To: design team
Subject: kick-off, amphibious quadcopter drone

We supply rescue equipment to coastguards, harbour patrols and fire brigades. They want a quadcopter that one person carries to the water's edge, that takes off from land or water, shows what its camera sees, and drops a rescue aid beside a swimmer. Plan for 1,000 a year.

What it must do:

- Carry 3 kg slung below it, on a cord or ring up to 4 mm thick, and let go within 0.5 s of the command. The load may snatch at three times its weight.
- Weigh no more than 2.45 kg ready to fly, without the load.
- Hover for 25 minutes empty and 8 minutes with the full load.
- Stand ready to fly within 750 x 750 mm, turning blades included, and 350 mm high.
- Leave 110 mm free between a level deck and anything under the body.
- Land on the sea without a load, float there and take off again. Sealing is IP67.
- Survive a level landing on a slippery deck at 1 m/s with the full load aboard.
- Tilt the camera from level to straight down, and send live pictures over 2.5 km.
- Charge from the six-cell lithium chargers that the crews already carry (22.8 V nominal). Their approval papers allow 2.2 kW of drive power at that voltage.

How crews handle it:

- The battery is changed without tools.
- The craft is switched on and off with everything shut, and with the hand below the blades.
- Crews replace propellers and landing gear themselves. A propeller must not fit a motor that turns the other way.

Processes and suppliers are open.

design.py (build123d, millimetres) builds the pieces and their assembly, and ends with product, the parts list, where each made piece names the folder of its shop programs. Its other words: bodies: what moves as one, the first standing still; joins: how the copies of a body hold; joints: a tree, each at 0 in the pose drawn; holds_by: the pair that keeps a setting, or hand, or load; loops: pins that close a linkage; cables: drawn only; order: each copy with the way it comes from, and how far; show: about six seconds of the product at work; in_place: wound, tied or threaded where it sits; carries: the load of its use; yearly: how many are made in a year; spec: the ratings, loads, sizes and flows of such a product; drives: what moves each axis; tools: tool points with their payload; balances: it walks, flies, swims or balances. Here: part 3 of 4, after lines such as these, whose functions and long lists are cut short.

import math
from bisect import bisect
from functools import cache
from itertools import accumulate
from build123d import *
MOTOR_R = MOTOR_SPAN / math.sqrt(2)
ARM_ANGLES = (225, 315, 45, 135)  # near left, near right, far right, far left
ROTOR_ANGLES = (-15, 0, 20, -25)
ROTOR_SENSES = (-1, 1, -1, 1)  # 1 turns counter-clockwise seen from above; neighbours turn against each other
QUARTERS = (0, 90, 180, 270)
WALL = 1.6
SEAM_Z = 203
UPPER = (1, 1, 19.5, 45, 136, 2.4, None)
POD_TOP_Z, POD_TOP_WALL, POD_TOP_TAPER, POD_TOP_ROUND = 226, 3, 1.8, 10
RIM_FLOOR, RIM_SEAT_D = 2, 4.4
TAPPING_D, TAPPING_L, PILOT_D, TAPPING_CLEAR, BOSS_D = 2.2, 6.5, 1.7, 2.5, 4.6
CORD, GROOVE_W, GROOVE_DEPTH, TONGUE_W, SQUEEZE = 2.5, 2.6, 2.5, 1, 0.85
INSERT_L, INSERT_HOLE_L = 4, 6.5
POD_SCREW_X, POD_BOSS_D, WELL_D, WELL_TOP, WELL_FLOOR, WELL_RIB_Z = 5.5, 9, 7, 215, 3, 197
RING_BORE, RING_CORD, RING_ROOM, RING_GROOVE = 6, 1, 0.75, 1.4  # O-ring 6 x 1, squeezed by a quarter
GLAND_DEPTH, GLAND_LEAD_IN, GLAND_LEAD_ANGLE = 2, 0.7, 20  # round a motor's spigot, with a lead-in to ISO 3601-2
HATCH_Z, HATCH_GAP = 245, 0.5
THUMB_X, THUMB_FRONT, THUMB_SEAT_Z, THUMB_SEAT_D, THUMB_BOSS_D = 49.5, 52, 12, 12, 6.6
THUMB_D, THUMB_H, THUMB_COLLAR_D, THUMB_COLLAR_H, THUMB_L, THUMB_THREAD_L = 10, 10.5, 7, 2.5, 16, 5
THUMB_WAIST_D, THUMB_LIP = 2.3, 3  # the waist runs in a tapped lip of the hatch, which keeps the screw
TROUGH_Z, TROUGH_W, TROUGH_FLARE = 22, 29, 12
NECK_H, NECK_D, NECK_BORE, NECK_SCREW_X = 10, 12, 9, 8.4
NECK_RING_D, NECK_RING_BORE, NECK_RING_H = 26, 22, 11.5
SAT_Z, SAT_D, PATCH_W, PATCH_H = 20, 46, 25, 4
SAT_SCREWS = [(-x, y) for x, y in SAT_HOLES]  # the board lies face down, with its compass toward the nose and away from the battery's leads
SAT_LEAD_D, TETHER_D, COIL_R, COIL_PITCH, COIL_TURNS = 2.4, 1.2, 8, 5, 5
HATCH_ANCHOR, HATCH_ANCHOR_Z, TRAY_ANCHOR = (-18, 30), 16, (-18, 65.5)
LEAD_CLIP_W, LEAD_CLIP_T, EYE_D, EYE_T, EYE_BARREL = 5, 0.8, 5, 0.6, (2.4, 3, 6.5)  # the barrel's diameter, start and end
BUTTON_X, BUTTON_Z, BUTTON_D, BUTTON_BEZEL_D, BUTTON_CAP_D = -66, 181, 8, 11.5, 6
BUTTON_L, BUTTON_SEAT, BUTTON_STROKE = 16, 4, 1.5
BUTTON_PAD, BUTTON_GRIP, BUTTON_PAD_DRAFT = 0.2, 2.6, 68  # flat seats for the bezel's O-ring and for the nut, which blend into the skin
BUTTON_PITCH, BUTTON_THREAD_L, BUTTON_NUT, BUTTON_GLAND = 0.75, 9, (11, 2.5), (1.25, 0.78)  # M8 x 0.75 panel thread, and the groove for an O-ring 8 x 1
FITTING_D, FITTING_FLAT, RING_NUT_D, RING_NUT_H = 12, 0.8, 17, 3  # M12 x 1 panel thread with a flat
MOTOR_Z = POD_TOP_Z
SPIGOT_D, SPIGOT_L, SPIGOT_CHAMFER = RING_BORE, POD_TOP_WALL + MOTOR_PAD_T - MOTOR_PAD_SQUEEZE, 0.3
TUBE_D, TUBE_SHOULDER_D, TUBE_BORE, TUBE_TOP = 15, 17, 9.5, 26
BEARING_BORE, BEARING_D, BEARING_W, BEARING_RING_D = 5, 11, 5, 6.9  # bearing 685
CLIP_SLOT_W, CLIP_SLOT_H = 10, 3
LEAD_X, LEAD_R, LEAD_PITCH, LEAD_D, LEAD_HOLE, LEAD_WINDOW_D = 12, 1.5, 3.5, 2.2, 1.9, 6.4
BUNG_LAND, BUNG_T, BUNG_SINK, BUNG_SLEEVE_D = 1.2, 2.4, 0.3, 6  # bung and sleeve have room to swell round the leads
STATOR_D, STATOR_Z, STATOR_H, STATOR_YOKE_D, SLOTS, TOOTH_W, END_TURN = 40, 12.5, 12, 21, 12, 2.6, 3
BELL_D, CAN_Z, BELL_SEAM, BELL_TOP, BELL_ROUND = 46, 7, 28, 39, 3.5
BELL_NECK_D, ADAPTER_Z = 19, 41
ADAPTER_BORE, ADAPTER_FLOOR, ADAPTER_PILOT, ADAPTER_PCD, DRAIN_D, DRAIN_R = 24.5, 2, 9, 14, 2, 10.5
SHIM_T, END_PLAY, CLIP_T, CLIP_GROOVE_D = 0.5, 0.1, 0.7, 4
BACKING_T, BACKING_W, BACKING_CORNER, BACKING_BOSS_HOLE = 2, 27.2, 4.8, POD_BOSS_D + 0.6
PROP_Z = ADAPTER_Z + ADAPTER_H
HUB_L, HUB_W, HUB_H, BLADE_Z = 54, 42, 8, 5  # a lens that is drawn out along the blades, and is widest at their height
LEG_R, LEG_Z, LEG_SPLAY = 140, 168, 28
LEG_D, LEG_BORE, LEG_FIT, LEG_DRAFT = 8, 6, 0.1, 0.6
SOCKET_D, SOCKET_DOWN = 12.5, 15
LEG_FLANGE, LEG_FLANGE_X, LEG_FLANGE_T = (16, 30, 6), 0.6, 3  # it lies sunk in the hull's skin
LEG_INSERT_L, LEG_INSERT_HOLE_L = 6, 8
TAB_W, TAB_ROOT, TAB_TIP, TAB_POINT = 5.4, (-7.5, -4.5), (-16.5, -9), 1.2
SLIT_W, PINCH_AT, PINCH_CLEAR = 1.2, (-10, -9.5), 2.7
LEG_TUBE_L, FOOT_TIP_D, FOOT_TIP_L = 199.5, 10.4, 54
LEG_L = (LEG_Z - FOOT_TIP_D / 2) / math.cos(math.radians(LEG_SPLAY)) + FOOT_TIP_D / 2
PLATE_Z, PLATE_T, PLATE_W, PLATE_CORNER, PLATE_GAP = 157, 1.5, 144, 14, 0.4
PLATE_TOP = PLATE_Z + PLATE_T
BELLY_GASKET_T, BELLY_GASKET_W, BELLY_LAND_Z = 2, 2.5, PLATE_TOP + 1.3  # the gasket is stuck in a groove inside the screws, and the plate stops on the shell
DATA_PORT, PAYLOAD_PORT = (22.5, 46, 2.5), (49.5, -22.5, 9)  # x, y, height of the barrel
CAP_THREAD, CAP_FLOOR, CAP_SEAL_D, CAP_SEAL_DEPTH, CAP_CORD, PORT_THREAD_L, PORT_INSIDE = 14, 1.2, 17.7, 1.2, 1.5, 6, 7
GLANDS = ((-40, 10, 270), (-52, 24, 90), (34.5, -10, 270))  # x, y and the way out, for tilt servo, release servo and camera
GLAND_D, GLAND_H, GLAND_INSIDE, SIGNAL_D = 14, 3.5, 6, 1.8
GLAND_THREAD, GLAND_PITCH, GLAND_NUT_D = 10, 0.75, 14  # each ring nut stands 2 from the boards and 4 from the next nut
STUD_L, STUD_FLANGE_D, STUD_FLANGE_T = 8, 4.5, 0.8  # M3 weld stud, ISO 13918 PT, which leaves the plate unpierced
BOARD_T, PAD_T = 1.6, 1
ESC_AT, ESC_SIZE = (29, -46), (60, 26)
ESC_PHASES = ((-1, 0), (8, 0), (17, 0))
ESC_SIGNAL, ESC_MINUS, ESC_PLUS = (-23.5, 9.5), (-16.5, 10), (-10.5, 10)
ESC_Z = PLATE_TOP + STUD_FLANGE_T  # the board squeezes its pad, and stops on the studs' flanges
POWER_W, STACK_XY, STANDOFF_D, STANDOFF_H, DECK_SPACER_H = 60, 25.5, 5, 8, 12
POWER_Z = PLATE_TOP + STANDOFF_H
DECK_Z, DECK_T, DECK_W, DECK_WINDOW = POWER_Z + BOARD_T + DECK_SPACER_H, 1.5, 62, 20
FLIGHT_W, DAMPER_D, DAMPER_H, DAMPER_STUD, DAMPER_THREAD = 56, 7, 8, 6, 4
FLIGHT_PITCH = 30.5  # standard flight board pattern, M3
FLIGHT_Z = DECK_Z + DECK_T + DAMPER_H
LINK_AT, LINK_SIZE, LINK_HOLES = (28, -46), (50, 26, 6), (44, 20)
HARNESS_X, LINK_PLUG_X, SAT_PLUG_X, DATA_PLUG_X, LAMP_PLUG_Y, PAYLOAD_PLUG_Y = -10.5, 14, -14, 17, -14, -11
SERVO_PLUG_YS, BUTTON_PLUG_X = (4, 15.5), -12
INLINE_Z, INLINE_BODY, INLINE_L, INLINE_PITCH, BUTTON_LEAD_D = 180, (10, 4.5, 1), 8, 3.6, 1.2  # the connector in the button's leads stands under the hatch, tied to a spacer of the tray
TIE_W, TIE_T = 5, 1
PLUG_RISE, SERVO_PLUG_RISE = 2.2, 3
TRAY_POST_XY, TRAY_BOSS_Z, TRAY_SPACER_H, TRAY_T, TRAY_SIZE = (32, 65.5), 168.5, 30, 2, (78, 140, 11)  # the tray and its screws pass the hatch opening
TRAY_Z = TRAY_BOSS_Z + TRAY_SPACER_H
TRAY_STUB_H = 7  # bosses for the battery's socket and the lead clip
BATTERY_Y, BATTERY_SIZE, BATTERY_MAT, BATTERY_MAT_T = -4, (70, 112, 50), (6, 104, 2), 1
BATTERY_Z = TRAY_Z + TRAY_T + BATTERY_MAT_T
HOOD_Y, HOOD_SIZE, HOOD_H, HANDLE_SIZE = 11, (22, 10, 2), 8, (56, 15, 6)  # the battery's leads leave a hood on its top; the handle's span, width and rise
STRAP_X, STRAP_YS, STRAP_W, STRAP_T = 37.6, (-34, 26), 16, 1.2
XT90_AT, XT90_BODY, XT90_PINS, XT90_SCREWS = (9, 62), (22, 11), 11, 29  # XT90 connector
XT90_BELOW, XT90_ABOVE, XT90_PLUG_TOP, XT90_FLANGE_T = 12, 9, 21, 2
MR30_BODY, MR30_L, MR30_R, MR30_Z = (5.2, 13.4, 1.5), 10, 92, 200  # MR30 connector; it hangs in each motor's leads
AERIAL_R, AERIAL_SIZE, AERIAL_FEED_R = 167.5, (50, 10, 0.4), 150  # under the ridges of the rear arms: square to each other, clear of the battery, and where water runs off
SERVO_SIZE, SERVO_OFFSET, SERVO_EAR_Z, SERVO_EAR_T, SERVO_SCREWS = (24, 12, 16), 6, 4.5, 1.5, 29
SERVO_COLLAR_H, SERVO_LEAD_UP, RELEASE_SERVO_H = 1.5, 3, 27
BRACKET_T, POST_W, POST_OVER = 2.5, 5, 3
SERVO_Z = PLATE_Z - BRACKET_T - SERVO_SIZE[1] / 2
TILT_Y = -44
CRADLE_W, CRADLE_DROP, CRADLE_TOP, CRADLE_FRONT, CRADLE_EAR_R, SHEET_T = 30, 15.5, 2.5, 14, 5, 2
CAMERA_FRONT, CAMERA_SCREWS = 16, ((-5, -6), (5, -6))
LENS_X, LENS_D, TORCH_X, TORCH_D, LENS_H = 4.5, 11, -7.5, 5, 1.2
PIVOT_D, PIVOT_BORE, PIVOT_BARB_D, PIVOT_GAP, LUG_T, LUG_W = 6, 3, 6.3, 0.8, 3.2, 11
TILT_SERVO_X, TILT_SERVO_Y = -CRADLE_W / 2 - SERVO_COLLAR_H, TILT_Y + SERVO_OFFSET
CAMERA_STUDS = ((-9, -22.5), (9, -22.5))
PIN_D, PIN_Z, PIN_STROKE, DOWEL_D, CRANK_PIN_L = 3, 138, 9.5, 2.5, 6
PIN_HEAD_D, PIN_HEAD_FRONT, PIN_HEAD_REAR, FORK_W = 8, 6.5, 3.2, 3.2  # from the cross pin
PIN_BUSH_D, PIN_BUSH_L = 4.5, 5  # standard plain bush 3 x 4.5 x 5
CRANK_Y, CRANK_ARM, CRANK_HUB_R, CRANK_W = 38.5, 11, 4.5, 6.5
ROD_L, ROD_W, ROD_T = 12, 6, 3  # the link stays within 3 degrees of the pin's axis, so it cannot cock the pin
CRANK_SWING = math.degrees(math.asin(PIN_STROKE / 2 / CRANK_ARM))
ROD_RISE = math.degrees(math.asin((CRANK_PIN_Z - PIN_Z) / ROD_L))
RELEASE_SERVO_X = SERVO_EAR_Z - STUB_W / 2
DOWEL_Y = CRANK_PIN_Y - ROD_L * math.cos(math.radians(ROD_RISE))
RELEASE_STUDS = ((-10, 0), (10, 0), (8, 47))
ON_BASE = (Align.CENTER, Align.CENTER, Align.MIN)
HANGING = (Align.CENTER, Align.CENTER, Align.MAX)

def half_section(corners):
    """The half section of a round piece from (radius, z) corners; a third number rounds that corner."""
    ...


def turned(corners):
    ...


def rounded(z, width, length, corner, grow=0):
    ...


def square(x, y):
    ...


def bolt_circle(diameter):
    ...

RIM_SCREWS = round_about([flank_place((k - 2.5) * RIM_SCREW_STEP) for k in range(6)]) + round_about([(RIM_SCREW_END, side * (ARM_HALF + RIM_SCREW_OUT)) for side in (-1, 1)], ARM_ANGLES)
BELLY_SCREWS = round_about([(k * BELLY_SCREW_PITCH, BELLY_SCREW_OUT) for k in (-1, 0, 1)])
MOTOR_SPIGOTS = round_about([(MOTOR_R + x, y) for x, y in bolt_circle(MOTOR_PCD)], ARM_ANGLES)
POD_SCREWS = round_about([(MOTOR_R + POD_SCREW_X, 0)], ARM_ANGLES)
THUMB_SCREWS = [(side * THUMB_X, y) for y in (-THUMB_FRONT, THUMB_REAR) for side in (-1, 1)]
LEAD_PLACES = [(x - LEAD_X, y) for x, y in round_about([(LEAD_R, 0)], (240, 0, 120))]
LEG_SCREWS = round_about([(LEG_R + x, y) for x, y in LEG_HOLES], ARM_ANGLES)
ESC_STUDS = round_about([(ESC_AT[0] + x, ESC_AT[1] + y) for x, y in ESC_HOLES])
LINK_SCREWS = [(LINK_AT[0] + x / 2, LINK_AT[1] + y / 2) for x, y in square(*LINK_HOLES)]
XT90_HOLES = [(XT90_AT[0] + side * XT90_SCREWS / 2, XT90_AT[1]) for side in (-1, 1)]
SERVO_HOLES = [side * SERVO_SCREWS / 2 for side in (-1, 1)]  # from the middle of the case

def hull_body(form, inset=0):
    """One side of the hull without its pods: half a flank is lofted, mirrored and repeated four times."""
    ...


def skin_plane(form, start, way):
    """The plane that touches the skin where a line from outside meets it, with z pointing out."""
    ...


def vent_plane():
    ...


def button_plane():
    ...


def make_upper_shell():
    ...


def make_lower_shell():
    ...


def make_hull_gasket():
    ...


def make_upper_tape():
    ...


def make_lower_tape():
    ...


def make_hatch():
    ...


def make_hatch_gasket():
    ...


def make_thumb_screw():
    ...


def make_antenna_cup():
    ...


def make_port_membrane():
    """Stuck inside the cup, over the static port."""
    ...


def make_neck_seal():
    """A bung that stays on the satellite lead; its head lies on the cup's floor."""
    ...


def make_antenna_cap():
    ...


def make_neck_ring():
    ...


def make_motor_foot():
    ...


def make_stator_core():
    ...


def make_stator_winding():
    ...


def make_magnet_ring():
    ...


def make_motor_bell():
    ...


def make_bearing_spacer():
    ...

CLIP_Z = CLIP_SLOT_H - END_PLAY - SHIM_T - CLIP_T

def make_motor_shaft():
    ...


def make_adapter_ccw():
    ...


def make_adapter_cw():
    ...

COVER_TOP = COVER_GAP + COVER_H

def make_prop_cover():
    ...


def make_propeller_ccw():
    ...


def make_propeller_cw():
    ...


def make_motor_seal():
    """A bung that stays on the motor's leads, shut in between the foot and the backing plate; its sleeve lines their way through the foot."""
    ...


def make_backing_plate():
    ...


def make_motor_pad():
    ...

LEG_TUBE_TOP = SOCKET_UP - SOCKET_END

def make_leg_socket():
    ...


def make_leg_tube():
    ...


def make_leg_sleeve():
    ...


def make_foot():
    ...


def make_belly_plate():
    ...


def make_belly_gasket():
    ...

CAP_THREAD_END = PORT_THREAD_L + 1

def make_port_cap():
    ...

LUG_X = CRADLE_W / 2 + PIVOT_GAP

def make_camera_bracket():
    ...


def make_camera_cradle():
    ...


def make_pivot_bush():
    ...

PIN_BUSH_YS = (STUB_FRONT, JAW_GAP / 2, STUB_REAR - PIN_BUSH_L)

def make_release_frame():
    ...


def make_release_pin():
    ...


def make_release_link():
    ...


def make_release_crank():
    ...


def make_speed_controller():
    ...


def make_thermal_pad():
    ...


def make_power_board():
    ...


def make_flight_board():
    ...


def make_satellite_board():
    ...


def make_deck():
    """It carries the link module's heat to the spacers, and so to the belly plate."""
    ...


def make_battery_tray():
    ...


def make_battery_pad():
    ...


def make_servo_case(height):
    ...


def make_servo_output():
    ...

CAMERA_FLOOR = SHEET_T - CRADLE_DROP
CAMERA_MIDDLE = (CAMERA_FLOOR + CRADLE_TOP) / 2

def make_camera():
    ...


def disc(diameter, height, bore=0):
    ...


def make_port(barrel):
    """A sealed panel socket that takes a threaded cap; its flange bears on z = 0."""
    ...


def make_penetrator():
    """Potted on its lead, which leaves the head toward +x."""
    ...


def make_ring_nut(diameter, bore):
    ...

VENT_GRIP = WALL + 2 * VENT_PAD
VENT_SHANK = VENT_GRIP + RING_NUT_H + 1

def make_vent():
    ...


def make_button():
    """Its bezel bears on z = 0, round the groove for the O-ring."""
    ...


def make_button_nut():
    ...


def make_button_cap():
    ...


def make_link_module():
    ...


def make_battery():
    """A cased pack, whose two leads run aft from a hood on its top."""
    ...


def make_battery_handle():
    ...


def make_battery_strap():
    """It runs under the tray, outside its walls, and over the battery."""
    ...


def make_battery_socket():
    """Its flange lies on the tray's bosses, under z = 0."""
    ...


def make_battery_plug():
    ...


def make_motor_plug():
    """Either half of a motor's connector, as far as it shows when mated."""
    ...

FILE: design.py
def make_inline_plug():
    """Either half of the connector in the button's leads, as far as it shows when mated."""
    with BuildPart() as plug:
        extrude(rounded(0, *INLINE_BODY), INLINE_L)
    return plug.part


def make_plug_tie():
    """It runs round a spacer, at the origin, and the plug that lies against its rear flat."""
    across, (width, depth, _) = NUTS[3][0], INLINE_BODY
    side = [(0.3 * across, -across / 2), (width / 2, across / 2), (width / 2, across / 2 + depth)]
    with BuildSketch() as inside:
        Polygon(*side, *[(-x, y) for x, y in side[::-1]], align=None)
    with BuildPart() as tie:
        with BuildSketch():
            offset(inside.sketch, TIE_T)
            add(inside.sketch, mode=Mode.SUBTRACT)
        extrude(amount=TIE_W / 2, both=True)
    return tie.part


LEAD_CLIP_Z = SAT_LEAD_D / 2 + LEAD_CLIP_T


def make_lead_clip():
    """A P-clip, drawn shut: its screw stands at the origin, and the lead runs along y through its loop."""
    with BuildPart() as clip:
        with BuildSketch(Plane.XZ):
            with Locations((-COIL_R, 0)):
                Rectangle(COIL_R + LEAD_CLIP_W / 2, 2 * LEAD_CLIP_T, align=(Align.MIN, Align.MIN))
            with Locations((-COIL_R, LEAD_CLIP_Z)):
                Circle(LEAD_CLIP_Z)
                Circle(SAT_LEAD_D / 2, mode=Mode.SUBTRACT)
        extrude(amount=LEAD_CLIP_W / 2, both=True)
        Hole(TAPPING_CLEAR / 2)
    return clip.part


def make_tether_eye():
    """Crimped on the tether, which leaves toward +x."""
    diameter, start, end = EYE_BARREL
    with BuildPart() as eye:
        with BuildSketch():
            Circle(EYE_D / 2)
            Rectangle(end, diameter - 0.6, align=(Align.MIN, Align.CENTER))
            Circle(TAPPING_CLEAR / 2, mode=Mode.SUBTRACT)
        extrude(amount=EYE_T)
        with BuildSketch(Plane.YZ.offset(start)):
            with Locations((0, diameter / 2 + 0.1)):
                Circle(diameter / 2)
        extrude(amount=end - start)
    return eye.part


def make_aerial():
    """A flexible strip, stuck under the ridge of the arm along +x."""
    length, width, thickness = AERIAL_SIZE
    with BuildPart() as aerial:
        with Locations((AERIAL_R, 0, WELL_TOP)):
            Box(length, width, HATCH_Z - WELL_TOP, align=ON_BASE)
        add(hull_body(UPPER, WALL + 0.02), rotation=(0, 0, 45), mode=Mode.INTERSECT)
        add(hull_body(UPPER, WALL + thickness), rotation=(0, 0, 45), mode=Mode.SUBTRACT)
    return aerial.part


def make_patch_antenna():
    with BuildPart() as patch:
        extrude(rounded(0, PATCH_W, PATCH_W, 3), PATCH_H)
    return patch.part


# Standard parts

HEADS = {"ISO7380": {2.5: (4.7, 1.4), 3: (5.7, 1.65), 4: (7.6, 2.2)}, "ISO4762": {2: (3.8, 2), 2.5: (4.5, 2.5)}, "TAPPING": {2.2: (4.2, 1.8)}}
NUTS = {2.5: (5, 2, 2), 3: (5.5, 2.4, 4)}  # across the flats, height of the hexagon, height with the nylon ring


def make_screw(standard, diameter, length):
    head, height = HEADS[standard][diameter]
    crown = [(head / 2, 0.2 * height), (0.4 * head, 0.7 * height), (0.25 * head, height)] if standard == "ISO7380" else [(head / 2, height, 0.2 * height)]
    with BuildPart() as screw:
        revolve(half_section([(0, -length), (0.38 * diameter, -length), (diameter / 2, 0.12 * diameter - length), (diameter / 2, 0), (head / 2, 0), *crown, (0, height)]), axis=Axis.Z)
        with BuildSketch(Plane.XY.offset(height)):
            RegularPolygon(0.36 * diameter, 6)
        extrude(amount=-0.6 * height, mode=Mode.SUBTRACT)
    return screw.part


def hexagon(across, height):
    with BuildPart() as piece:
        with BuildSketch():
            RegularPolygon(across / 2, 6, major_radius=False)
        extrude(amount=height)
    return piece.part


def make_nut(diameter):
    across, body, height = NUTS[diameter]
    with BuildPart() as nut:
        add(hexagon(across, body))
        Cylinder(0.45 * across, height, align=ON_BASE)
        Hole(diameter / 2)
    return nut.part


def make_insert(diameter, length=INSERT_L):
    return turned([(diameter / 2, 0), (diameter / 2 + 0.5, 0), (diameter / 2 + 0.5, -length), (diameter / 2, -length)])


def make_spacer(height):
    """An M3 spacer, male below and female above."""
    with BuildPart() as spacer:
        add(hexagon(NUTS[3][0], height))
        Cylinder(1.5, 6, align=HANGING)
        with Locations((0, 0, height)):
            Hole(1.5, depth=7)
    return spacer.part


def make_stud():
    return turned([(0, 0), (STUD_FLANGE_D / 2, 0), (STUD_FLANGE_D / 2, STUD_FLANGE_T), (1.5, STUD_FLANGE_T), (1.5, STUD_L), (0, STUD_L)])


def make_standoff():
    flange = (STANDOFF_D + STUD_FLANGE_D - 3) / 2
    return turned([(0, 0), (flange, 0), (flange, STUD_FLANGE_T), (STANDOFF_D / 2, STUD_FLANGE_T), (STANDOFF_D / 2, STANDOFF_H), (1.5, STANDOFF_H), (1.5, STANDOFF_H - 6), (0, STANDOFF_H - 6)])


def make_damper():
    floor = DAMPER_H - DAMPER_THREAD
    return turned([(0, -DAMPER_STUD), (1.5, -DAMPER_STUD), (1.5, 0), (DAMPER_D / 2, 0), (DAMPER_D / 2, DAMPER_H), (1.5, DAMPER_H), (1.5, floor), (0, floor)])


def make_e_clip():
    with BuildPart() as clip:
        add(disc(9, CLIP_T, CLIP_GROOVE_D))
        Box(9, CLIP_GROOVE_D - 0.6, CLIP_T, align=(Align.MIN, Align.CENTER, Align.MIN), mode=Mode.SUBTRACT)
    return clip.part


def make_o_ring(bore, cord):
    with BuildPart() as ring:
        Torus((bore + cord) / 2, cord / 2)
    return ring.part


# Places

FLIP = Rot(180, 0, 0)
ARMS = [Rot(0, 0, angle) for angle in ARM_ANGLES]
STATORS = [arm * Pos(MOTOR_R, 0, MOTOR_Z) for arm in ARMS]
ROTORS = [Pos(stator.position) * Rot(0, 0, angle) for stator, angle in zip(STATORS, ROTOR_ANGLES)]
LEGS = [arm * Pos(LEG_R, 0, LEG_Z) * Rot(0, -LEG_SPLAY, 0) for arm in ARMS]
PINCH_SEAT = TAB_W / 2 + (SOCKET_DOWN + PINCH_AT[1]) * math.tan(math.radians(LEG_DRAFT))
PINCHES = [leg * Location(Plane.XZ) * Pos(*PINCH_AT) for leg in LEGS]
SIDES = [Rot(0, 0, angle) for angle in QUARTERS]
ANTENNA = Pos(0, 0, HATCH_Z + TROUGH_Z)
TILT = Pos(0, TILT_Y, SERVO_Z)
ACROSS = Location(Plane.YZ)
SERVOS = [Pos(TILT_SERVO_X, TILT_Y, SERVO_Z) * ACROSS, Pos(RELEASE_SERVO_X, CRANK_Y, SERVO_Z) * ACROSS * Rot(0, 0, 180)]
CRANK = SERVOS[1] * Rot(0, 0, 180 - CRANK_SWING)
PENETRATORS = [Pos(x, y, PLATE_Z) * Rot(0, 0, angle) for x, y, angle in GLANDS]
CAPS = [Pos(x, y, PLATE_Z - barrel) for x, y, barrel in (DATA_PORT, PAYLOAD_PORT)]
BEARING_ZS = (CLIP_SLOT_H, TUBE_TOP - BEARING_W)
BACKING_Z = MOTOR_Z - SPIGOT_L - BACKING_T
TRAY_TOP = TRAY_Z + TRAY_T
INLINE_AT = (-TRAY_POST_XY[0], (NUTS[3][0] + INLINE_BODY[1]) / 2 - TRAY_POST_XY[1], INLINE_Z)
XT90_Z = TRAY_TOP + TRAY_STUB_H + XT90_FLANGE_T
ANCHORS = [Pos(*TRAY_ANCHOR, TRAY_TOP + TRAY_STUB_H), Pos(*HATCH_ANCHOR, HATCH_Z + HATCH_ANCHOR_Z) * FLIP]
EYES = [anchor * Pos(0, 0, 2 * LEAD_CLIP_T) * Rot(0, 0, angle) for anchor, angle in zip(ANCHORS, (0, -90))]
STACK = square(STACK_XY, STACK_XY)
DAMPERS = square(FLIGHT_PITCH / 2, FLIGHT_PITCH / 2)


def at(places, z):
    return [Pos(x, y, z) for x, y in places]


if __name__ == "__main__":
    upper_tape, lower_tape, aerial, thumb_screw = make_upper_tape(), make_lower_tape(), make_aerial(), make_thumb_screw()
    motor_foot, motor_bell, motor_shaft, motor_seal, backing_plate = make_motor_foot(), make_motor_bell(), make_motor_shaft(), make_motor_seal(), make_backing_plate()
    motor_pad, lead_clip, tether_eye, inline_plug = make_motor_pad(), make_lead_clip(), make_tether_eye(), make_inline_plug()
    stator_core, stator_winding, magnet_ring, e_clip = make_stator_core(), make_stator_winding(), make_magnet_ring(), make_e_clip()
    outer_ring, inner_ring = disc(BEARING_D, BEARING_W, BEARING_RING_D + 0.3), disc(BEARING_RING_D, BEARING_W, BEARING_BORE)
    shim, bearing_spacer = disc(BEARING_RING_D, SHIM_T, BEARING_BORE + 0.1), make_bearing_spacer()
    adapter_cw, adapter_ccw, cover, propeller_cw, propeller_ccw = make_adapter_cw(), make_adapter_ccw(), make_prop_cover(), make_propeller_cw(), make_propeller_ccw()
    leg_socket, leg_tube, leg_sleeve, foot = make_leg_socket(), make_leg_tube(), make_leg_sleeve(), make_foot()
    servo_output, port_cap, penetrator, pin_bush = make_servo_output(), make_port_cap(), make_penetrator(), disc(PIN_BUSH_D, PIN_BUSH_L, PIN_D)
    ring_nut, penetrator_nut = make_ring_nut(RING_NUT_D, FITTING_D), make_ring_nut(GLAND_NUT_D, GLAND_THREAD)
    cap_ring, small_ring = make_o_ring(CAP_THREAD, CAP_CORD), make_o_ring(RING_BORE, RING_CORD)
    speed_controller, thermal_pad, standoff, damper, motor_plug = make_speed_controller(), make_thermal_pad(), make_standoff(), make_damper(), make_motor_plug()
    deck_spacer, tray_spacer, battery_pad, strap = make_spacer(DECK_SPACER_H), make_spacer(TRAY_SPACER_H), make_battery_pad(), make_battery_strap()
    insert, leg_insert, small_insert, nut, stud = make_insert(3), make_insert(3, LEG_INSERT_L), make_insert(2.5), make_nut(3), make_stud()
    tapping, prop_screw, m3x8 = make_screw("TAPPING", TAPPING_D, TAPPING_L), make_screw("ISO7380", 4, 16), make_screw("ISO7380", 3, 8)
    pinch_screw, pinch_nut = make_screw("ISO7380", 2.5, 8), make_nut(2.5)
    m3x6, m3x5, m25x5 = make_screw("ISO7380", 3, 6), make_screw("ISO7380", 3, 5), make_screw("ISO7380", 2.5, 5)
    adapter_screw, m2x6, m2x5 = make_screw("ISO4762", 2.5, 6), make_screw("ISO4762", 2, 6), make_screw("ISO4762", 2, 5)
    assembly = Compound(children=[
        Location() * make_lower_shell(),  # Lower shell-1
        Location() * make_upper_shell(),  # Upper shell-1
        Pos(0, 0, SEAM_Z - GROOVE_DEPTH) * make_hull_gasket(),  # Hull gasket-1
        *[place * FLIP * tapping for place in at(RIM_SCREWS, SEAM_Z - RIM_FLOOR)],  # Rim screw
        *[place * FLIP * insert for place in at(POD_SCREWS, WELL_TOP)],  # Pod insert
        *[place * small_ring for place in at(POD_SCREWS, WELL_TOP - RING_ROOM / 2)],  # Pod O-ring
        *[place * FLIP * m3x8 for place in at(POD_SCREWS, WELL_TOP - WELL_FLOOR)],  # Pod screw
        *[arm * upper_tape for arm in ARMS[:2]],  # Upper tape
        *[arm * lower_tape for arm in ARMS[:2]],  # Lower tape
        Location(vent_plane()) * make_vent(),  # Vent-1
        Location(vent_plane()) * Pos(0, 0, -VENT_GRIP - RING_NUT_H) * ring_nut,  # Vent nut-1
        Location(button_plane()) * make_button(),  # Power button-1
        Location(button_plane()) * make_button_cap(),  # Button cap-1
        Location(button_plane()) * Pos(0, 0, BUTTON_GLAND[1] / 2) * make_o_ring(BUTTON_D, RING_CORD),  # Button O-ring-1
        Location(button_plane()) * Pos(0, 0, -BUTTON_GRIP - BUTTON_NUT[1]) * make_button_nut(),  # Button nut-1
        *[arm * aerial for arm in ARMS[2:]],  # Aerial
        Pos(0, 0, HATCH_Z) * make_hatch(),  # Hatch-1
        Pos(0, 0, HATCH_Z) * make_hatch_gasket(),  # Hatch gasket-1
        *[place * insert for place in at(THUMB_SCREWS, HATCH_Z)],  # Hatch insert
        *[place * thumb_screw for place in at(THUMB_SCREWS, HATCH_Z + THUMB_SEAT_Z)],  # Thumb screw
        ANTENNA * make_antenna_cup(),  # Antenna cup-1
        ANTENNA * make_antenna_cap(),  # Antenna cap-1
        ANTENNA * make_port_membrane(),  # Port membrane-1
        ANTENNA * Pos(0, 0, NECK_H + WALL) * make_neck_seal(),  # Neck seal-1
        ANTENNA * Pos(0, 0, (NECK_H - NECK_RING_H) / 2) * make_neck_ring(),  # Neck ring-1
        ANTENNA * Pos(0, 0, SAT_Z + BOARD_T) * Rot(0, 180, 0) * make_satellite_board(),  # Satellite board-1
        ANTENNA * Pos(0, 0, SAT_Z + BOARD_T) * make_patch_antenna(),  # Patch antenna-1
        *[ANTENNA * place * tapping for place in at(SAT_SCREWS, SAT_Z + BOARD_T)],  # Satellite screw
        *[ANTENNA * Pos(side * NECK_SCREW_X, 0, -WALL) * FLIP * tapping for side in (-1, 1)],  # Neck screw
        *[anchor * lead_clip for anchor in ANCHORS],  # Lead clip
        *[eye * tether_eye for eye in EYES],  # Tether eye
        *[eye * Pos(0, 0, EYE_T) * tapping for eye in EYES],  # Clip screw
        *[stator * motor_foot for stator in STATORS],  # Motor foot
        *[stator * Pos(0, 0, -BUNG_SINK) * motor_seal for stator in STATORS],  # Motor seal
        *[place * small_ring for place in at(MOTOR_SPIGOTS, POD_TOP_Z - (GLAND_DEPTH + GLAND_LEAD_IN) / 2)],  # Motor O-ring
        *[stator * Pos(0, 0, -SPIGOT_L) * motor_pad for stator in STATORS],  # Motor pad
        *[stator * Pos(0, 0, BACKING_Z - MOTOR_Z) * backing_plate for stator in STATORS],  # Backing plate
        *[place * FLIP * m3x8 for place in at(MOTOR_SPIGOTS, BACKING_Z)],  # Motor screw
        *[stator * Pos(0, 0, STATOR_Z) * stator_core for stator in STATORS],  # Stator core
        *[stator * Pos(0, 0, STATOR_Z) * stator_winding for stator in STATORS],  # Stator winding
        *[stator * Pos(0, 0, z) * outer_ring for stator in STATORS for z in BEARING_ZS],  # Bearing outer ring
        *[rotor * Pos(0, 0, z) * inner_ring for rotor in ROTORS for z in BEARING_ZS],  # Bearing inner ring
        *[rotor * Pos(0, 0, CLIP_SLOT_H + BEARING_W) * bearing_spacer for rotor in ROTORS],  # Bearing spacer
        *[rotor * motor_shaft for rotor in ROTORS],  # Motor shaft
        *[rotor * Pos(0, 0, CLIP_Z + CLIP_T) * shim for rotor in ROTORS],  # Shim washer
        *[stator * Pos(0, 0, CLIP_Z) * Rot(0, 0, -90) * e_clip for stator in STATORS],  # E-clip
        *[rotor * motor_bell for rotor in ROTORS],  # Motor bell
        *[rotor * Pos(0, 0, CAN_Z) * magnet_ring for rotor in ROTORS],  # Magnet ring
        *[rotor * Pos(0, 0, ADAPTER_Z) * adapter_cw for rotor, sense in zip(ROTORS, ROTOR_SENSES) if sense < 0],  # Propeller adapter CW
        *[rotor * Pos(0, 0, ADAPTER_Z) * adapter_ccw for rotor, sense in zip(ROTORS, ROTOR_SENSES) if sense > 0],  # Propeller adapter CCW
        *[rotor * place * adapter_screw for rotor in ROTORS for place in at(bolt_circle(ADAPTER_PCD), ADAPTER_Z + ADAPTER_FLOOR)],  # Adapter screw
        *[rotor * Pos(0, 0, PROP_Z) * propeller_cw for rotor, sense in zip(ROTORS, ROTOR_SENSES) if sense < 0],  # Propeller CW
        *[rotor * Pos(0, 0, PROP_Z) * propeller_ccw for rotor, sense in zip(ROTORS, ROTOR_SENSES) if sense > 0],  # Propeller CCW
        *[rotor * Pos(0, 0, PROP_Z + HUB_H) * cover for rotor in ROTORS],  # Hub cover
        *[rotor * Pos(0, 0, PROP_Z + HUB_H + COVER_TOP) * prop_screw for rotor in ROTORS],  # Propeller screw
        *[leg * leg_socket for leg in LEGS],  # Leg socket
        *[leg * Pos(0, 0, LEG_TUBE_TOP) * leg_tube for leg in LEGS],  # Leg tube
        *[leg * Pos(0, 0, FOOT_TIP_L - LEG_L) * leg_sleeve for leg in LEGS],  # Leg sleeve
        *[leg * Pos(0, 0, FOOT_TIP_L - LEG_L) * foot for leg in LEGS],  # Foot
        *[place * FLIP * leg_insert for place in at(LEG_SCREWS, LEG_Z)],  # Leg insert
        *[place * FLIP * m3x8 for place in at(LEG_SCREWS, LEG_Z - LEG_FLANGE_T)],  # Leg screw
        *[pinch * Pos(0, 0, PINCH_SEAT) * pinch_screw for pinch in PINCHES],  # Pinch screw
        *[pinch * FLIP * Pos(0, 0, PINCH_SEAT) * Rot(0, 0, 30) * pinch_nut for pinch in PINCHES],  # Pinch nut
        Pos(0, 0, PLATE_Z) * make_belly_plate(),  # Belly plate-1
        Pos(0, 0, BELLY_LAND_Z - BELLY_GASKET_T) * make_belly_gasket(),  # Belly gasket-1
        *[place * FLIP * small_insert for place in at(BELLY_SCREWS, PLATE_TOP)],  # Belly insert
        *[place * FLIP * m25x5 for place in at(BELLY_SCREWS, PLATE_Z)],  # Belly screw
        *[place * penetrator for place in PENETRATORS],  # Penetrator
        *[place * Pos(0, 0, PLATE_T) * penetrator_nut for place in PENETRATORS],  # Penetrator nut
        Pos(*DATA_PORT[:2], PLATE_Z) * make_port(DATA_PORT[2]),  # Data socket-1
        Pos(*PAYLOAD_PORT[:2], PLATE_Z) * make_port(PAYLOAD_PORT[2]),  # Payload socket-1
        *[Pos(x, y, PLATE_TOP) * ring_nut for x, y, _ in (DATA_PORT, PAYLOAD_PORT)],  # Socket nut
        *[cap * port_cap for cap in CAPS],  # Port cap
        *[cap * Pos(0, 0, -CAP_SEAL_DEPTH / 2) * cap_ring for cap in CAPS],  # Cap O-ring
        *[place * FLIP * stud for place in at(CAMERA_STUDS + RELEASE_STUDS, PLATE_Z)],  # Payload stud
        *[place * FLIP * nut for place in at(CAMERA_STUDS + RELEASE_STUDS, PLATE_Z - BRACKET_T)],  # Payload nut
        SERVOS[0] * make_servo_case(SERVO_SIZE[2]),  # Servo case-1
        SERVOS[0] * servo_output,  # Servo output-1
        SERVOS[1] * make_servo_case(RELEASE_SERVO_H),  # Release servo case-1
        CRANK * servo_output,  # Release servo output-1
        *[servo * Pos(SERVO_OFFSET + x, 0, -SERVO_EAR_Z - SERVO_EAR_T) * FLIP * m2x6 for servo in SERVOS for x in SERVO_HOLES],  # Servo screw
        Pos(0, 0, PLATE_Z) * make_camera_bracket(),  # Camera bracket-1
        TILT * Pos(LUG_X + LUG_T, 0, 0) * ACROSS * make_pivot_bush(),  # Pivot bush-1
        TILT * make_camera_cradle(),  # Camera cradle-1
        TILT * make_camera(),  # Camera-1
        TILT * Pos(LENS_X, -CAMERA_FRONT, CAMERA_MIDDLE) * Rot(90, 0, 0) * disc(LENS_D, LENS_H - 0.3),  # Lens window-1
        TILT * Pos(TORCH_X, -CAMERA_FRONT, CAMERA_MIDDLE) * Rot(90, 0, 0) * disc(TORCH_D, LENS_H - 0.3),  # Light window-1
        *[TILT * place * FLIP * m2x5 for place in at(CAMERA_SCREWS, -CRADLE_DROP)],  # Camera screw
        Pos(0, 0, PLATE_Z) * make_release_frame(),  # Release frame-1
        *[Pos(0, y, PIN_Z) * Rot(-90, 0, 0) * pin_bush for y in PIN_BUSH_YS],  # Pin bush
        Pos(0, DOWEL_Y, PIN_Z) * Rot(-90, 0, 0) * make_release_pin(),  # Release pin-1
        Pos(-PIN_HEAD_D / 2, DOWEL_Y, PIN_Z) * ACROSS * disc(DOWEL_D, PIN_HEAD_D),  # Cross pin-1
        Pos(-ROD_T / 2, DOWEL_Y, PIN_Z) * ACROSS * Rot(0, 0, ROD_RISE) * make_release_link(),  # Release link-1
        CRANK * Pos(0, 0, SERVO_COLLAR_H) * make_release_crank(),  # Release crank-1
        CRANK * Pos(0, -CRANK_ARM, SERVO_COLLAR_H + SHEET_T - CRANK_PIN_L) * disc(DOWEL_D, CRANK_PIN_L),  # Crank pin-1
        CRANK * Pos(0, 0, SERVO_COLLAR_H + SHEET_T) * m3x6,  # Crank screw-1
        *[side * Pos(*ESC_AT, PLATE_TOP) * thermal_pad for side in SIDES],  # Thermal pad
        *[side * Pos(*ESC_AT, ESC_Z) * speed_controller for side in SIDES],  # Speed controller
        *[place * stud for place in at(ESC_STUDS, PLATE_TOP)],  # Controller stud
        *[place * nut for place in at(ESC_STUDS, ESC_Z + BOARD_T)],  # Controller nut
        *[place * standoff for place in at(STACK, PLATE_TOP)],  # Standoff
        Pos(0, 0, POWER_Z) * make_power_board(),  # Power board-1
        *[place * deck_spacer for place in at(STACK, POWER_Z + BOARD_T)],  # Deck spacer
        Pos(0, 0, DECK_Z) * make_deck(),  # Deck-1
        *[place * m3x6 for place in at(STACK, DECK_Z + DECK_T)],  # Deck screw
        *[place * damper for place in at(DAMPERS, DECK_Z + DECK_T)],  # Damper
        *[place * FLIP * nut for place in at(DAMPERS, DECK_Z)],  # Damper nut
        Pos(0, 0, FLIGHT_Z) * make_flight_board(),  # Flight board-1
        *[place * m3x5 for place in at(DAMPERS, FLIGHT_Z + BOARD_T)],  # Flight board screw
        Pos(*LINK_AT, DECK_Z + DECK_T) * make_link_module(),  # Link module-1
        *[place * FLIP * m2x5 for place in at(LINK_SCREWS, DECK_Z)],  # Link screw

        *[place * insert for place in at(square(*TRAY_POST_XY), TRAY_BOSS_Z)],  # Tray insert
        *[place * tray_spacer for place in at(square(*TRAY_POST_XY), TRAY_BOSS_Z)],  # Tray spacer
        Pos(0, 0, TRAY_Z) * make_battery_tray(),  # Battery tray-1
        *[place * m3x6 for place in at(square(*TRAY_POST_XY), TRAY_TOP)],  # Tray screw
        *[Pos(side * (BATTERY_SIZE[0] / 2 - 6.5), BATTERY_Y, TRAY_TOP) * battery_pad for side in (-1, 1)],  # Battery pad
        Pos(0, BATTERY_Y, BATTERY_Z) * make_battery(),  # Battery-1
        Pos(0, BATTERY_Y, BATTERY_Z + BATTERY_SIZE[2]) * make_battery_handle(),  # Battery handle-1
        *[Pos(0, y, TRAY_Z) * strap for y in STRAP_YS],  # Battery strap
        Pos(*XT90_AT, XT90_Z) * make_battery_socket(),  # Battery socket-1
        Pos(*XT90_AT, XT90_Z) * make_battery_plug(),  # Battery plug-1
        *[place * tapping for place in at(XT90_HOLES, XT90_Z)],  # Socket screw
        *[arm * Pos(MR30_R, 0, MR30_Z) * motor_plug for arm in ARMS],  # Motor plug
        *[arm * Pos(MR30_R, 0, MR30_Z) * FLIP * motor_plug for arm in ARMS],  # Motor socket
        Pos(INLINE_AT) * FLIP * inline_plug,  # Button plug-1
        Pos(INLINE_AT) * inline_plug,  # Button socket-1
        Pos(-TRAY_POST_XY[0], -TRAY_POST_XY[1], INLINE_Z - INLINE_L / 2) * make_plug_tie(),  # Plug tie-1
    ])


# The product

UP, DOWN, LEFT, RIGHT, AHEAD, AFT = [0, 0, 1], [0, 0, -1], [-1, 0, 0], [1, 0, 0], [0, -1, 0], [0, 1, 0]
FOUR = (1, 2, 3, 4)


def copies(name, count, group=1):
    """The names of so many copies; group picks the second, third or fourth lot of them."""
    return [f"{name}-{(group - 1) * count + k + 1}" for k in range(count)]


def handed(name, k):
    return f"{name} {'CW' if ROTOR_SENSES[k - 1] < 0 else 'CCW'}-{(k + 1) // 2}"


def spot(place, *point):
    return list((place * Pos(*point)).position)


def way(place, *direction):
    return list(Vector(spot(place, *direction)) - place.position)


def made(folder, material, finish, **more):
    return {"folder": folder, "material": material, "finish": finish, **more}


def bought(name, finish, material, grams, **more):
    return {"bought": name, "finish": finish, "material": material, "grams": grams, **more}


def stainless(standard):
    # Machine screws have a polyamide locking patch
    return {"bought": standard, "material": "stainless steel 316", "finish": "stainless steel"}


def thread(male, diameter, pitch, start, end, x=0, y=0):
    return {"male": male, "d": diameter, "pitch": pitch, "from": [x, y, start], "to": [x, y, end]}


def port_threads(barrel):
    return [thread(True, FITTING_D, 1, 1, PORT_INSIDE), thread(True, CAP_THREAD, 1, -barrel - CAP_SEAL_DEPTH, -barrel - PORT_THREAD_L)]


def weld_stud():
    return bought("weld stud M3 x 8, ISO 13918 PT, AlMg3", ANODISED, "aluminium 5052-H32", 0.17, threads=[thread(True, 3, 0.5, STUD_FLANGE_T, STUD_L)])


def spacer_threads(height):
    return [thread(True, 3, 0.5, 0, -6), thread(False, 3, 0.5, height, height - 7)]


def put(names, direction, travel):
    return {"put": [names] if isinstance(names, str) else names, "from": direction, "travel": travel}


def cable(diameter, finish, corners, place=Location(), first_body="frame"):
    """A cable along straight runs through the corners, which it rounds at a little over three diameters."""
    points = [Vector(spot(place, *corner)) for corner in corners]
    ways = [(b - a).normalized() for a, b in zip(points, points[1:])]
    through = [(points[0], ways[0])]
    for corner, before, after in zip(points[1:], ways, ways[1:]):
        radius, turn = 3.3 * diameter, math.radians(before.get_angle(after))
        reach = radius * math.tan(turn / 2)
        middle = corner + (after - before).normalized() * radius * (1 / math.cos(turn / 2) - 1)
        through += [(corner - before * reach, before), *[(middle, (before + after).normalized())] * (turn > 0.8), (corner + after * reach, after)]
    through.append((points[-1], ways[-1]))
    through = [stop for stop, following in zip(through, through[1:]) if (following[0] - stop[0]).length > 0.3] + through[-1:]
    return {"d": diameter, "finish": finish, "through": [["frame" if k else first_body, list(point), list(direction)] for k, (point, direction) in enumerate(through)]}


ESC_TOP, POWER_TOP, FLIGHT_TOP, LINK_TOP = ESC_Z + BOARD_T, POWER_Z + BOARD_T, FLIGHT_Z + BOARD_T, DECK_Z + DECK_T + LINK_SIZE[2]
POWER_PLUG_Z, FLIGHT_PLUG_Z = POWER_TOP + PLUG_RISE, FLIGHT_TOP + PLUG_RISE
SERVO_PLUG_Z, BUTTON_PLUG_Z, GLAND_LEAD_Z = POWER_TOP + SERVO_PLUG_RISE, POWER_Z - PLUG_RISE, PLATE_Z - GLAND_H / 2
POWER_EDGE, FLIGHT_EDGE = POWER_W / 2, FLIGHT_W / 2
POWER_PAD_IN = 5
BATTERY_PADS = [(XT90_AT[0] + side * XT90_PINS / 2, POWER_EDGE - POWER_PAD_IN) for side in (-1, 1)]
SUPPLY_D, BATTERY_LEAD_D = 2.7, 5  # 16 and 10 AWG silicone wire
TWIN_PITCH = 5.2  # the battery's leads are one twin cable, so that their fields cancel at the compass


def on_esc(pad):
    return ESC_AT[0] + pad[0], ESC_AT[1] + pad[1]


def phase_wire(side, k):
    """From a pad of the front right controller up through the connector, over a bow of slack, along the arm and up through the motor seal."""
    across, low, (x, y) = (k - 1) * LEAD_PITCH, ESC_TOP + 10, LEAD_PLACES[k]
    along = [(radius, across, z) for radius, z in ((MR30_R, low), (MR30_R, 230), (MR30_R + 20, 230), (140, 196))]
    along += [(MOTOR_R + x, y, z) for z in (205 - LEAD_X - x, MOTOR_Z + STATOR_Z - END_TURN)]
    return cable(LEAD_D, "black rubber", [(*on_esc(ESC_PHASES[k]), ESC_TOP), (*on_esc(ESC_PHASES[k]), low), *[spot(ARMS[1], *corner) for corner in along]], side)


def supply_wire(side, pad, finish):
    (x, y), z = on_esc(pad), POWER_TOP + SUPPLY_D / 2
    return cable(SUPPLY_D, finish, [(x, y, ESC_TOP), (x, y, z), (x, POWER_PAD_IN - POWER_EDGE, z)], side)


def signal_wire(side):
    x, y = on_esc(ESC_SIGNAL)
    return cable(1.2, "white plastic", [(x, y, ESC_TOP), (x, y, POWER_TOP + 1.5), (x, -POWER_EDGE, POWER_TOP + 1.5)], side)


def battery_wire(pad, finish):
    x, y, z = pad[0], XT90_AT[1], POWER_TOP + BATTERY_LEAD_D / 2
    return cable(BATTERY_LEAD_D, finish, [(x, y, XT90_Z - XT90_BELOW), (x, y, z), (*pad, z)])


def battery_lead(pad, finish):
    """From the battery's hood aft over the strap, and down into its plug, where the twin cable is parted."""
    x, y, z = pad[0], XT90_AT[1], BATTERY_Z + BATTERY_SIZE[2] + STRAP_T + BATTERY_LEAD_D / 2 + 0.5
    twin = XT90_AT[0] + (x - XT90_AT[0]) * TWIN_PITCH / XT90_PINS
    return cable(BATTERY_LEAD_D, finish, [(twin, HOOD_Y + HOOD_SIZE[1] / 2, z), (twin, y, z), (x, y, XT90_Z + XT90_PLUG_TOP)])


def unit_lead(k, outside, turn_y, inside, first_body="frame"):
    """From a unit under the belly into the head of its penetrator, and from the shank up to its socket."""
    x, y, _ = GLANDS[k]
    return [
        cable(SIGNAL_D, "black rubber", [*outside, (x, turn_y, GLAND_LEAD_Z), spot(PENETRATORS[k], GLAND_D / 2, 0, -GLAND_H / 2)], first_body=first_body),
        cable(SIGNAL_D, "black rubber", [(x, y, PLATE_Z + GLAND_INSIDE), (x, y, inside[0][2]), *inside]),
    ]


def servo_lead(k, end, height, turn_y):
    """It leaves the rear end of the case, and ends at the power board."""
    x, y, z = spot(SERVOS[k], SERVO_OFFSET + end * SERVO_SIZE[0] / 2, 0, SERVO_LEAD_UP - height)
    return unit_lead(k, [(x, y, z), (x, y + 7.5, z)], turn_y, [(-POWER_EDGE - run, SERVO_PLUG_YS[k], SERVO_PLUG_Z) for run in (3, 0)])


def button_lead(side, corners):
    """From a board down into the connector under the hatch, and from its plug to the button."""
    (x, y, z), across = INLINE_AT, side * INLINE_PITCH / 2
    low = z - INLINE_L - 5 - side
    at_button = [spot(Location(button_plane()), 0, across, -BUTTON_L - run) for run in (12, 0)]
    return [
        cable(BUTTON_LEAD_D, "white plastic", [*corners, (x + across, y, FLIGHT_PLUG_Z), (x + across, y, z + INLINE_L)]),
        cable(BUTTON_LEAD_D, "white plastic", [(x + across, y, z - INLINE_L), (x + across, y, low), (x + across - 12, y, low), *at_button]),
    ]


def coiled(diameter, finish, before, quarters, drop, after):
    """A cable that winds up round the tray's anchor, behind the battery, between two runs of corners."""
    centre = Vector(TRAY_ANCHOR[0], TRAY_ANCHOR[1] - 2, XT90_Z - 0.5 - drop)
    spokes = [(k, Vector(COIL_R, 0).rotate(Axis.Z, 90 * k)) for k in quarters]
    coil = [["frame", list(centre + spoke + Vector(0, 0, k * COIL_PITCH / 4)), list(Vector(-spoke.Y, spoke.X, COIL_PITCH / math.tau).normalized())] for k, spoke in spokes]
    first, last = (cable(diameter, finish, corners) for corners in (before, after))
    return {**first, "through": first["through"] + coil + last["through"]}


def satellite_lead():
    """Round the tray's rear edge and through its clip, up the coil, through the hatch's clip and into the neck."""
    (x, y, low), (_, _, high) = (spot(anchor, -COIL_R, 0, LEAD_CLIP_Z) for anchor in ANCHORS)
    under = [(SAT_PLUG_X, FLIGHT_EDGE), (SAT_PLUG_X, 38), (x, 58), (x, y + 12)]
    before = [*[(*corner, FLIGHT_PLUG_Z) for corner in under], (x, y + 12, low), (x, y - 2, low)]
    top = low + COIL_TURNS * COIL_PITCH + 2
    after = [(x, y - 2, top), (x, y - 10, top), (x, y - 10, high), (x, 20, high), (0, 0, high), (0, 0, HATCH_Z + TROUGH_Z + SAT_Z)]
    return coiled(SAT_LEAD_D, "black rubber", before, range(3, 4 * COIL_TURNS + 2), 0, after)


def tether():
    """From eye to eye: between the lead's turns, and then up the middle of the coil."""
    (x, y, low), end = (spot(eye, EYE_BARREL[2], 0, EYE_BARREL[0] / 2 + 0.1) for eye in EYES)
    before = [(x, y, low), (x + 4, y, low), (x + 4, y + 8, low + 1.5), (x - 1, y + 7.5, low + 2)]
    top = low + (COIL_TURNS - 1.5) * COIL_PITCH
    after = [(x - 7, y + 6, top), (x - 11, y + 5.5, top + 0.5), (x - 11, y - 3.5, top + 1.5), (end[0], y - 5.5, end[2]), end]
    return coiled(TETHER_D, "stainless steel", before, range(5, 4 * COIL_TURNS - 3), COIL_PITCH / 2, after)


def aerial_lead(side, x):
    """From the link module out under the tray, along the battery and into a rear arm."""
    arm, low, high = ARMS[2 if side > 0 else 3], FLIGHT_PLUG_Z + 2, 222
    feed = skin_plane(UPPER, spot(arm, AERIAL_FEED_R, 0.01, 400), DOWN).origin.Z - WALL - AERIAL_SIZE[2]
    in_arm = [spot(arm, 128, -16 * side, high), spot(arm, AERIAL_FEED_R, 0, high), spot(arm, AERIAL_FEED_R, 0, feed)]
    return cable(1.2, "grey plastic", [(x, -54, LINK_TOP), (x, -54, low), (54 * side, -54, low), (54 * side, 20, 208), *in_arm])


def motor_steps(k):
    lower, upper = map(list, zip(copies("Bearing outer ring", 2, k), copies("Bearing inner ring", 2, k)))
    return [
        {"group": f"bell {k}", "steps": [{"put": [f"Motor bell-{k}"]}, put(f"Motor shaft-{k}", DOWN, 45), put(f"Magnet ring-{k}", DOWN, 40)]},
        {"group": f"motor {k}", "steps": [
            {"put": [f"Motor foot-{k}"]},
            put(lower, DOWN, 15),
            put(f"Bearing spacer-{k}", UP, 25),
            put(upper, UP, 15),
            put([f"Stator core-{k}", f"Stator winding-{k}"], UP, 25),
            put(f"@bell {k}", UP, 35),
            put(f"Shim washer-{k}", DOWN, 10),
            put(f"E-clip-{k}", way(STATORS[k - 1], 0, 1, 0), 30),
            put(handed("Propeller adapter", k), UP, 35),
            put(copies("Adapter screw", 4, k), UP, 35),
        ]},
    ]


def leg_steps(k):
    out, across = way(LEGS[k - 1], 0, 0, -1), way(PINCHES[k - 1], 0, 0, 1)
    return [
        {"group": f"shank {k}", "steps": [{"put": [f"Leg tube-{k}"]}, put(f"Foot-{k}", out, 65), put(f"Leg sleeve-{k}", [-v for v in out], 160)]},
        {"group": f"leg {k}", "steps": [{"put": [f"Leg socket-{k}"]}, put(f"@shank {k}", out, 35), put(f"Pinch screw-{k}", across, 15), put(f"Pinch nut-{k}", [-v for v in across], 10)]},
    ]


SERVO = "waterproof metal-gear micro servo with potentiometer, 7.4 V, 0.5 N m"
RELEASE_SERVO = "waterproof steel-gear 12 mm servo with potentiometer, 7.4 V, 1.2 N m"
BUTTON = "latching changeover push button M8x0.75 with lamp behind a smoked cap, IP68, 36 V 0.5 A"
BATTERY = "lithium polymer battery 6S 22.8 V 7500 mAh 171 Wh, 105 A, with fuse, protection and thermistor, cased, with handle and leads"
MOTOR = "frameless outrunner motor 4012, 12 slots, 14 poles, 500 rpm/V, 22 V 550 W, epoxy coated"
CAMERA = "waterproof 4K camera with light, 5 V 2 W"
XT90, MR30 = "XT90 connector 90 A, 120 A peak", "MR30 three-pole connector, 15 A, 30 A peak"
INLINE = "latching five-pole wire-to-wire connector, 1 A"
BLACK, ANODISED, NYLON = "#17181a plastic", "black anodised", "#1a1a1c plastic"
ALUMINIUM = "aluminium 6061-T6"
SERVO_THREADS = [thread(False, 3, 0.5, SERVO_COLLAR_H + SHEET_T - 0.1, SERVO_COLLAR_H + SHEET_T - 7)]
RING_NUT = bought("slotted ring nut M12x1, nylon", NYLON, "PA6", 0.4, threads=[thread(False, FITTING_D, 1, 0, RING_NUT_H)])
SMALL_RING = {"bought": "ORING 6x1", "material": "rubber EPDM"}
ANCHOR_PIECES = ("Lead clip", "Tether eye", "Clip screw")

product = {
    "name": "Amphibious quadcopter",
    "yearly": 1000,
    "balances": True,
    "pieces": {
        "Lower shell": made("lower_shell", "PC-ABS", BLACK),  # ABS would be close to its limit in the leg pockets
        "Upper shell": made("upper_shell", "ABS", BLACK),
        "Hull gasket": bought("closed-cell silicone sponge cord 2.5 x 2.5, 2 m, ends spliced", "black rubber", "foam", 5),
        "Rim screw": stainless("TAPPING 2.2x6.5"),
        "Pod insert": {"bought": "INSERT M3x4"},
        "Pod O-ring": SMALL_RING,
        "Pod screw": stainless("ISO7380 M3x8"),
        "Upper tape": bought("reflective vinyl tape 25 mm, self-adhesive", "#f4621f plastic", "PVC", 0.6, flexible=True),
        "Lower tape": bought("reflective vinyl tape, 25 mm wide, self-adhesive", "#f4621f plastic", "PVC", 0.6, flexible=True),
        "Vent": bought("high-flow vent plug M12x1 with PTFE membrane and seal, IP67, 4 litres a minute at 70 mbar", BLACK, "PA6", 2, threads=[thread(True, FITTING_D, 1, -1, -VENT_SHANK)]),
        "Vent nut": RING_NUT,
        "Power button": bought(BUTTON, "#08090a plastic", "PC", 2, threads=[thread(True, BUTTON_D, BUTTON_PITCH, -1, -BUTTON_THREAD_L)]),
        "Button cap": bought(BUTTON, "#08090a plastic", "PC", 0.2),
        "Button O-ring": {"bought": "ORING 8x1", "material": "rubber EPDM"},
        "Button nut": bought("hexagon panel nut M8x0.75, nylon", NYLON, "PA6", 0.15, threads=[thread(False, BUTTON_D, BUTTON_PITCH, 0, BUTTON_NUT[1])]),
        "Aerial": bought("adhesive flex antenna 2.4 and 5.8 GHz", "black plastic", "PET", 0.6, flexible=True),
        "Hatch": made("hatch", "PC-ABS", BLACK, threads=[thread(False, 3, 0.5, THUMB_SEAT_Z, THUMB_SEAT_Z - THUMB_LIP, x, y) for x, y in THUMB_SCREWS]),
        "Hatch gasket": bought("closed-cell silicone sponge cord 2.5 x 2.5, 0.44 m, ends spliced", "black rubber", "foam", 1.1),
        "Hatch insert": {"bought": "INSERT M3x4"},
        "Thumb screw": made("thumb_screw", "stainless steel 316", "stainless steel", threads=[thread(True, 3, 0.5, THUMB_THREAD_L - THUMB_L, -THUMB_L)]),
        "Antenna cup": made("antenna_cup", "ABS", BLACK),
        "Antenna cap": made("antenna_cap", "ABS", BLACK),
        "Port membrane": bought("vent membrane 9 mm on a self-adhesive polyester backing, IP67, 0.6 litres a minute at 70 mbar", "white plastic", "PET", 0.02, flexible=True),
        "Neck seal": made("neck_seal", "silicone", "black rubber"),
        "Neck ring": made("neck_ring", "silicone", "#e8552a rubber"),
        "Satellite board": made("satellite_board", "FR4", "green"),
        "Patch antenna": bought("ceramic GNSS patch antenna 25 x 25 x 4", "#c9b79c plastic", "ceramic", 9),
        "Satellite screw": stainless("TAPPING 2.2x6.5"),
        "Neck screw": stainless("TAPPING 2.2x6.5"),
        "Lead clip": bought("nylon P-clip for a 2.4 mm cable", NYLON, "PA6", 0.15),
        "Tether eye": bought("eye crimped on a coiled stainless wire tether 1.2 x 240, nylon coated", "stainless steel", "stainless steel 316", 0.2),
        "Clip screw": stainless("TAPPING 2.2x6.5"),
        "Motor foot": made("motor_foot", ALUMINIUM, ANODISED),
        "Motor seal": made("motor_seal", "silicone", "black rubber"),
        "Motor O-ring": SMALL_RING,
        "Motor pad": made("motor_pad", "rubber EPDM", "black rubber"),
        "Backing plate": made("backing_plate", "aluminium 5052-H32", "aluminium"),
        "Motor screw": stainless("ISO7380 M3x8"),
        "Stator core": bought(MOTOR, "#3f5a3c paint", "electrical steel M270-35A", 48),
        "Stator winding": bought(MOTOR, "copper", "copper", 22.5),
        "Magnet ring": bought(MOTOR, "#1b1d20 paint", "steel", 42),
        "Bearing outer ring": {"bought": "BEARING 685", "material": "stainless steel 420"},
        "Bearing inner ring": {"bought": "BEARING 685", "material": "stainless steel 420"},
        "Bearing spacer": made("bearing_spacer", ALUMINIUM, ANODISED),
        "Motor shaft": made("motor_shaft", "stainless steel 316", "stainless steel"),
        "Shim washer": bought("brass shim washer 5 x 7 x 0.5", "brass", "brass C260", 0.07),
        "E-clip": stainless("DIN6799 4"),
        "Motor bell": made("motor_bell", ALUMINIUM, ANODISED),
        "Propeller adapter CW": made("propeller_adapter_cw", ALUMINIUM, ANODISED),
        "Propeller adapter CCW": made("propeller_adapter_ccw", ALUMINIUM, ANODISED),
        "Adapter screw": stainless("ISO4762 M2.5x6"),
        "Propeller CW": made("propeller_cw", "PA6-GF30", NYLON),
        "Propeller CCW": made("propeller_ccw", "PA6-GF30", NYLON),
        "Hub cover": made("hub_cover", ALUMINIUM, ANODISED),
        "Propeller screw": stainless("ISO7380 M4x16"),
        "Leg socket": made("leg_socket", "PA6-GF30", NYLON),
        "Leg tube": bought(f"carbon fibre tube {LEG_D} x {LEG_BORE} x {LEG_TUBE_L}", "#202124 plastic", "carbon fibre", 6.8),
        "Leg sleeve": made("leg_sleeve", "PA6", NYLON),
        "Foot": made("foot", "rubber EPDM", "black rubber"),
        "Leg insert": {"bought": "INSERT M3x6"},
        "Leg screw": stainless("ISO7380 M3x8"),
        "Pinch screw": stainless("ISO7380 M2.5x8"),
        "Pinch nut": stainless("ISO4032 M2.5"),
        "Belly plate": made("belly_plate", "aluminium 5052-H32", ANODISED),
        "Belly gasket": made("belly_gasket", "foam", "black rubber"),  # closed-cell silicone sponge with an adhesive back
        "Belly insert": {"bought": "INSERT M2.5x4"},
        "Belly screw": stainless("ISO7380 M2.5x5"),
        "Penetrator": bought("potted cable penetrator M10x0.75 with side entry and flange seal, IP68", BLACK, "PA6-GF30", 1.4, threads=[thread(True, GLAND_THREAD, GLAND_PITCH, 1, GLAND_INSIDE)]),
        "Penetrator nut": bought("slotted ring nut M10x0.75, nylon", NYLON, "PA6", 0.25, threads=[thread(False, GLAND_THREAD, GLAND_PITCH, 0, RING_NUT_H)]),
        "Data socket": bought("USB-C panel socket M12x1 with flange seal, IP67", BLACK, "PA6-GF30", 3, threads=port_threads(DATA_PORT[2])),
        "Payload socket": bought("4-pole panel socket M12x1 with flange seal, IP67, 2 A", BLACK, "PA6-GF30", 5, threads=port_threads(PAYLOAD_PORT[2])),
        "Socket nut": RING_NUT,
        "Port cap": made("port_cap", ALUMINIUM, ANODISED, threads=[thread(False, CAP_THREAD, 1, -CAP_SEAL_DEPTH, -CAP_THREAD_END)]),
        "Cap O-ring": {"bought": "ORING 14x1.5", "material": "rubber EPDM"},
        "Payload stud": weld_stud(),
        "Payload nut": {"bought": "ISO10511 M3", "material": ALUMINIUM, "finish": ANODISED},  # like the stud, so that the sea finds no couple
        "Servo case": bought(SERVO, BLACK, "aluminium", 12),
        "Servo output": bought(SERVO, "stainless steel", "stainless steel 304", 1, threads=SERVO_THREADS),
        "Release servo case": bought(RELEASE_SERVO, BLACK, "aluminium", 21),
        "Release servo output": bought(RELEASE_SERVO, "stainless steel", "stainless steel 304", 1, threads=SERVO_THREADS),
        "Servo screw": stainless("ISO4762 M2x6"),
        "Camera bracket": made("camera_bracket", ALUMINIUM, ANODISED),
        "Pivot bush": made("pivot_bush", "acetal (POM)", "black plastic"),
        "Camera cradle": made("camera_cradle", "aluminium 5052-H32", ANODISED),
        "Camera": bought(CAMERA, BLACK, "aluminium", 16, threads=[thread(False, 2, 0.4, CAMERA_FLOOR, CAMERA_FLOOR + 4, x, y) for x, y in CAMERA_SCREWS]),
        "Lens window": bought(CAMERA, "#8f9aa3 plastic", "glass", 0.2),
        "Light window": bought(CAMERA, "#b9bec2 plastic", "glass", 0.1),
        "Camera screw": stainless("ISO4762 M2x5"),
        "Release frame": made("release_frame", ALUMINIUM, "black hard anodised"),
        "Pin bush": bought("self-lubricating polymer plain bush 3 x 4.5 x 5", "#3a3b3d plastic", "acetal (POM)", 0.06),
        "Release pin": made("release_pin", "stainless steel 316", "stainless steel"),
        "Cross pin": stainless("ISO2338 2.5x8"),
        "Release link": made("release_link", "acetal (POM)", "black plastic"),
        "Crank pin": stainless("ISO2338 2.5x6"),
        "Release crank": made("release_crank", "aluminium 5052-H32", ANODISED),
        "Crank screw": stainless("ISO7380 M3x6"),
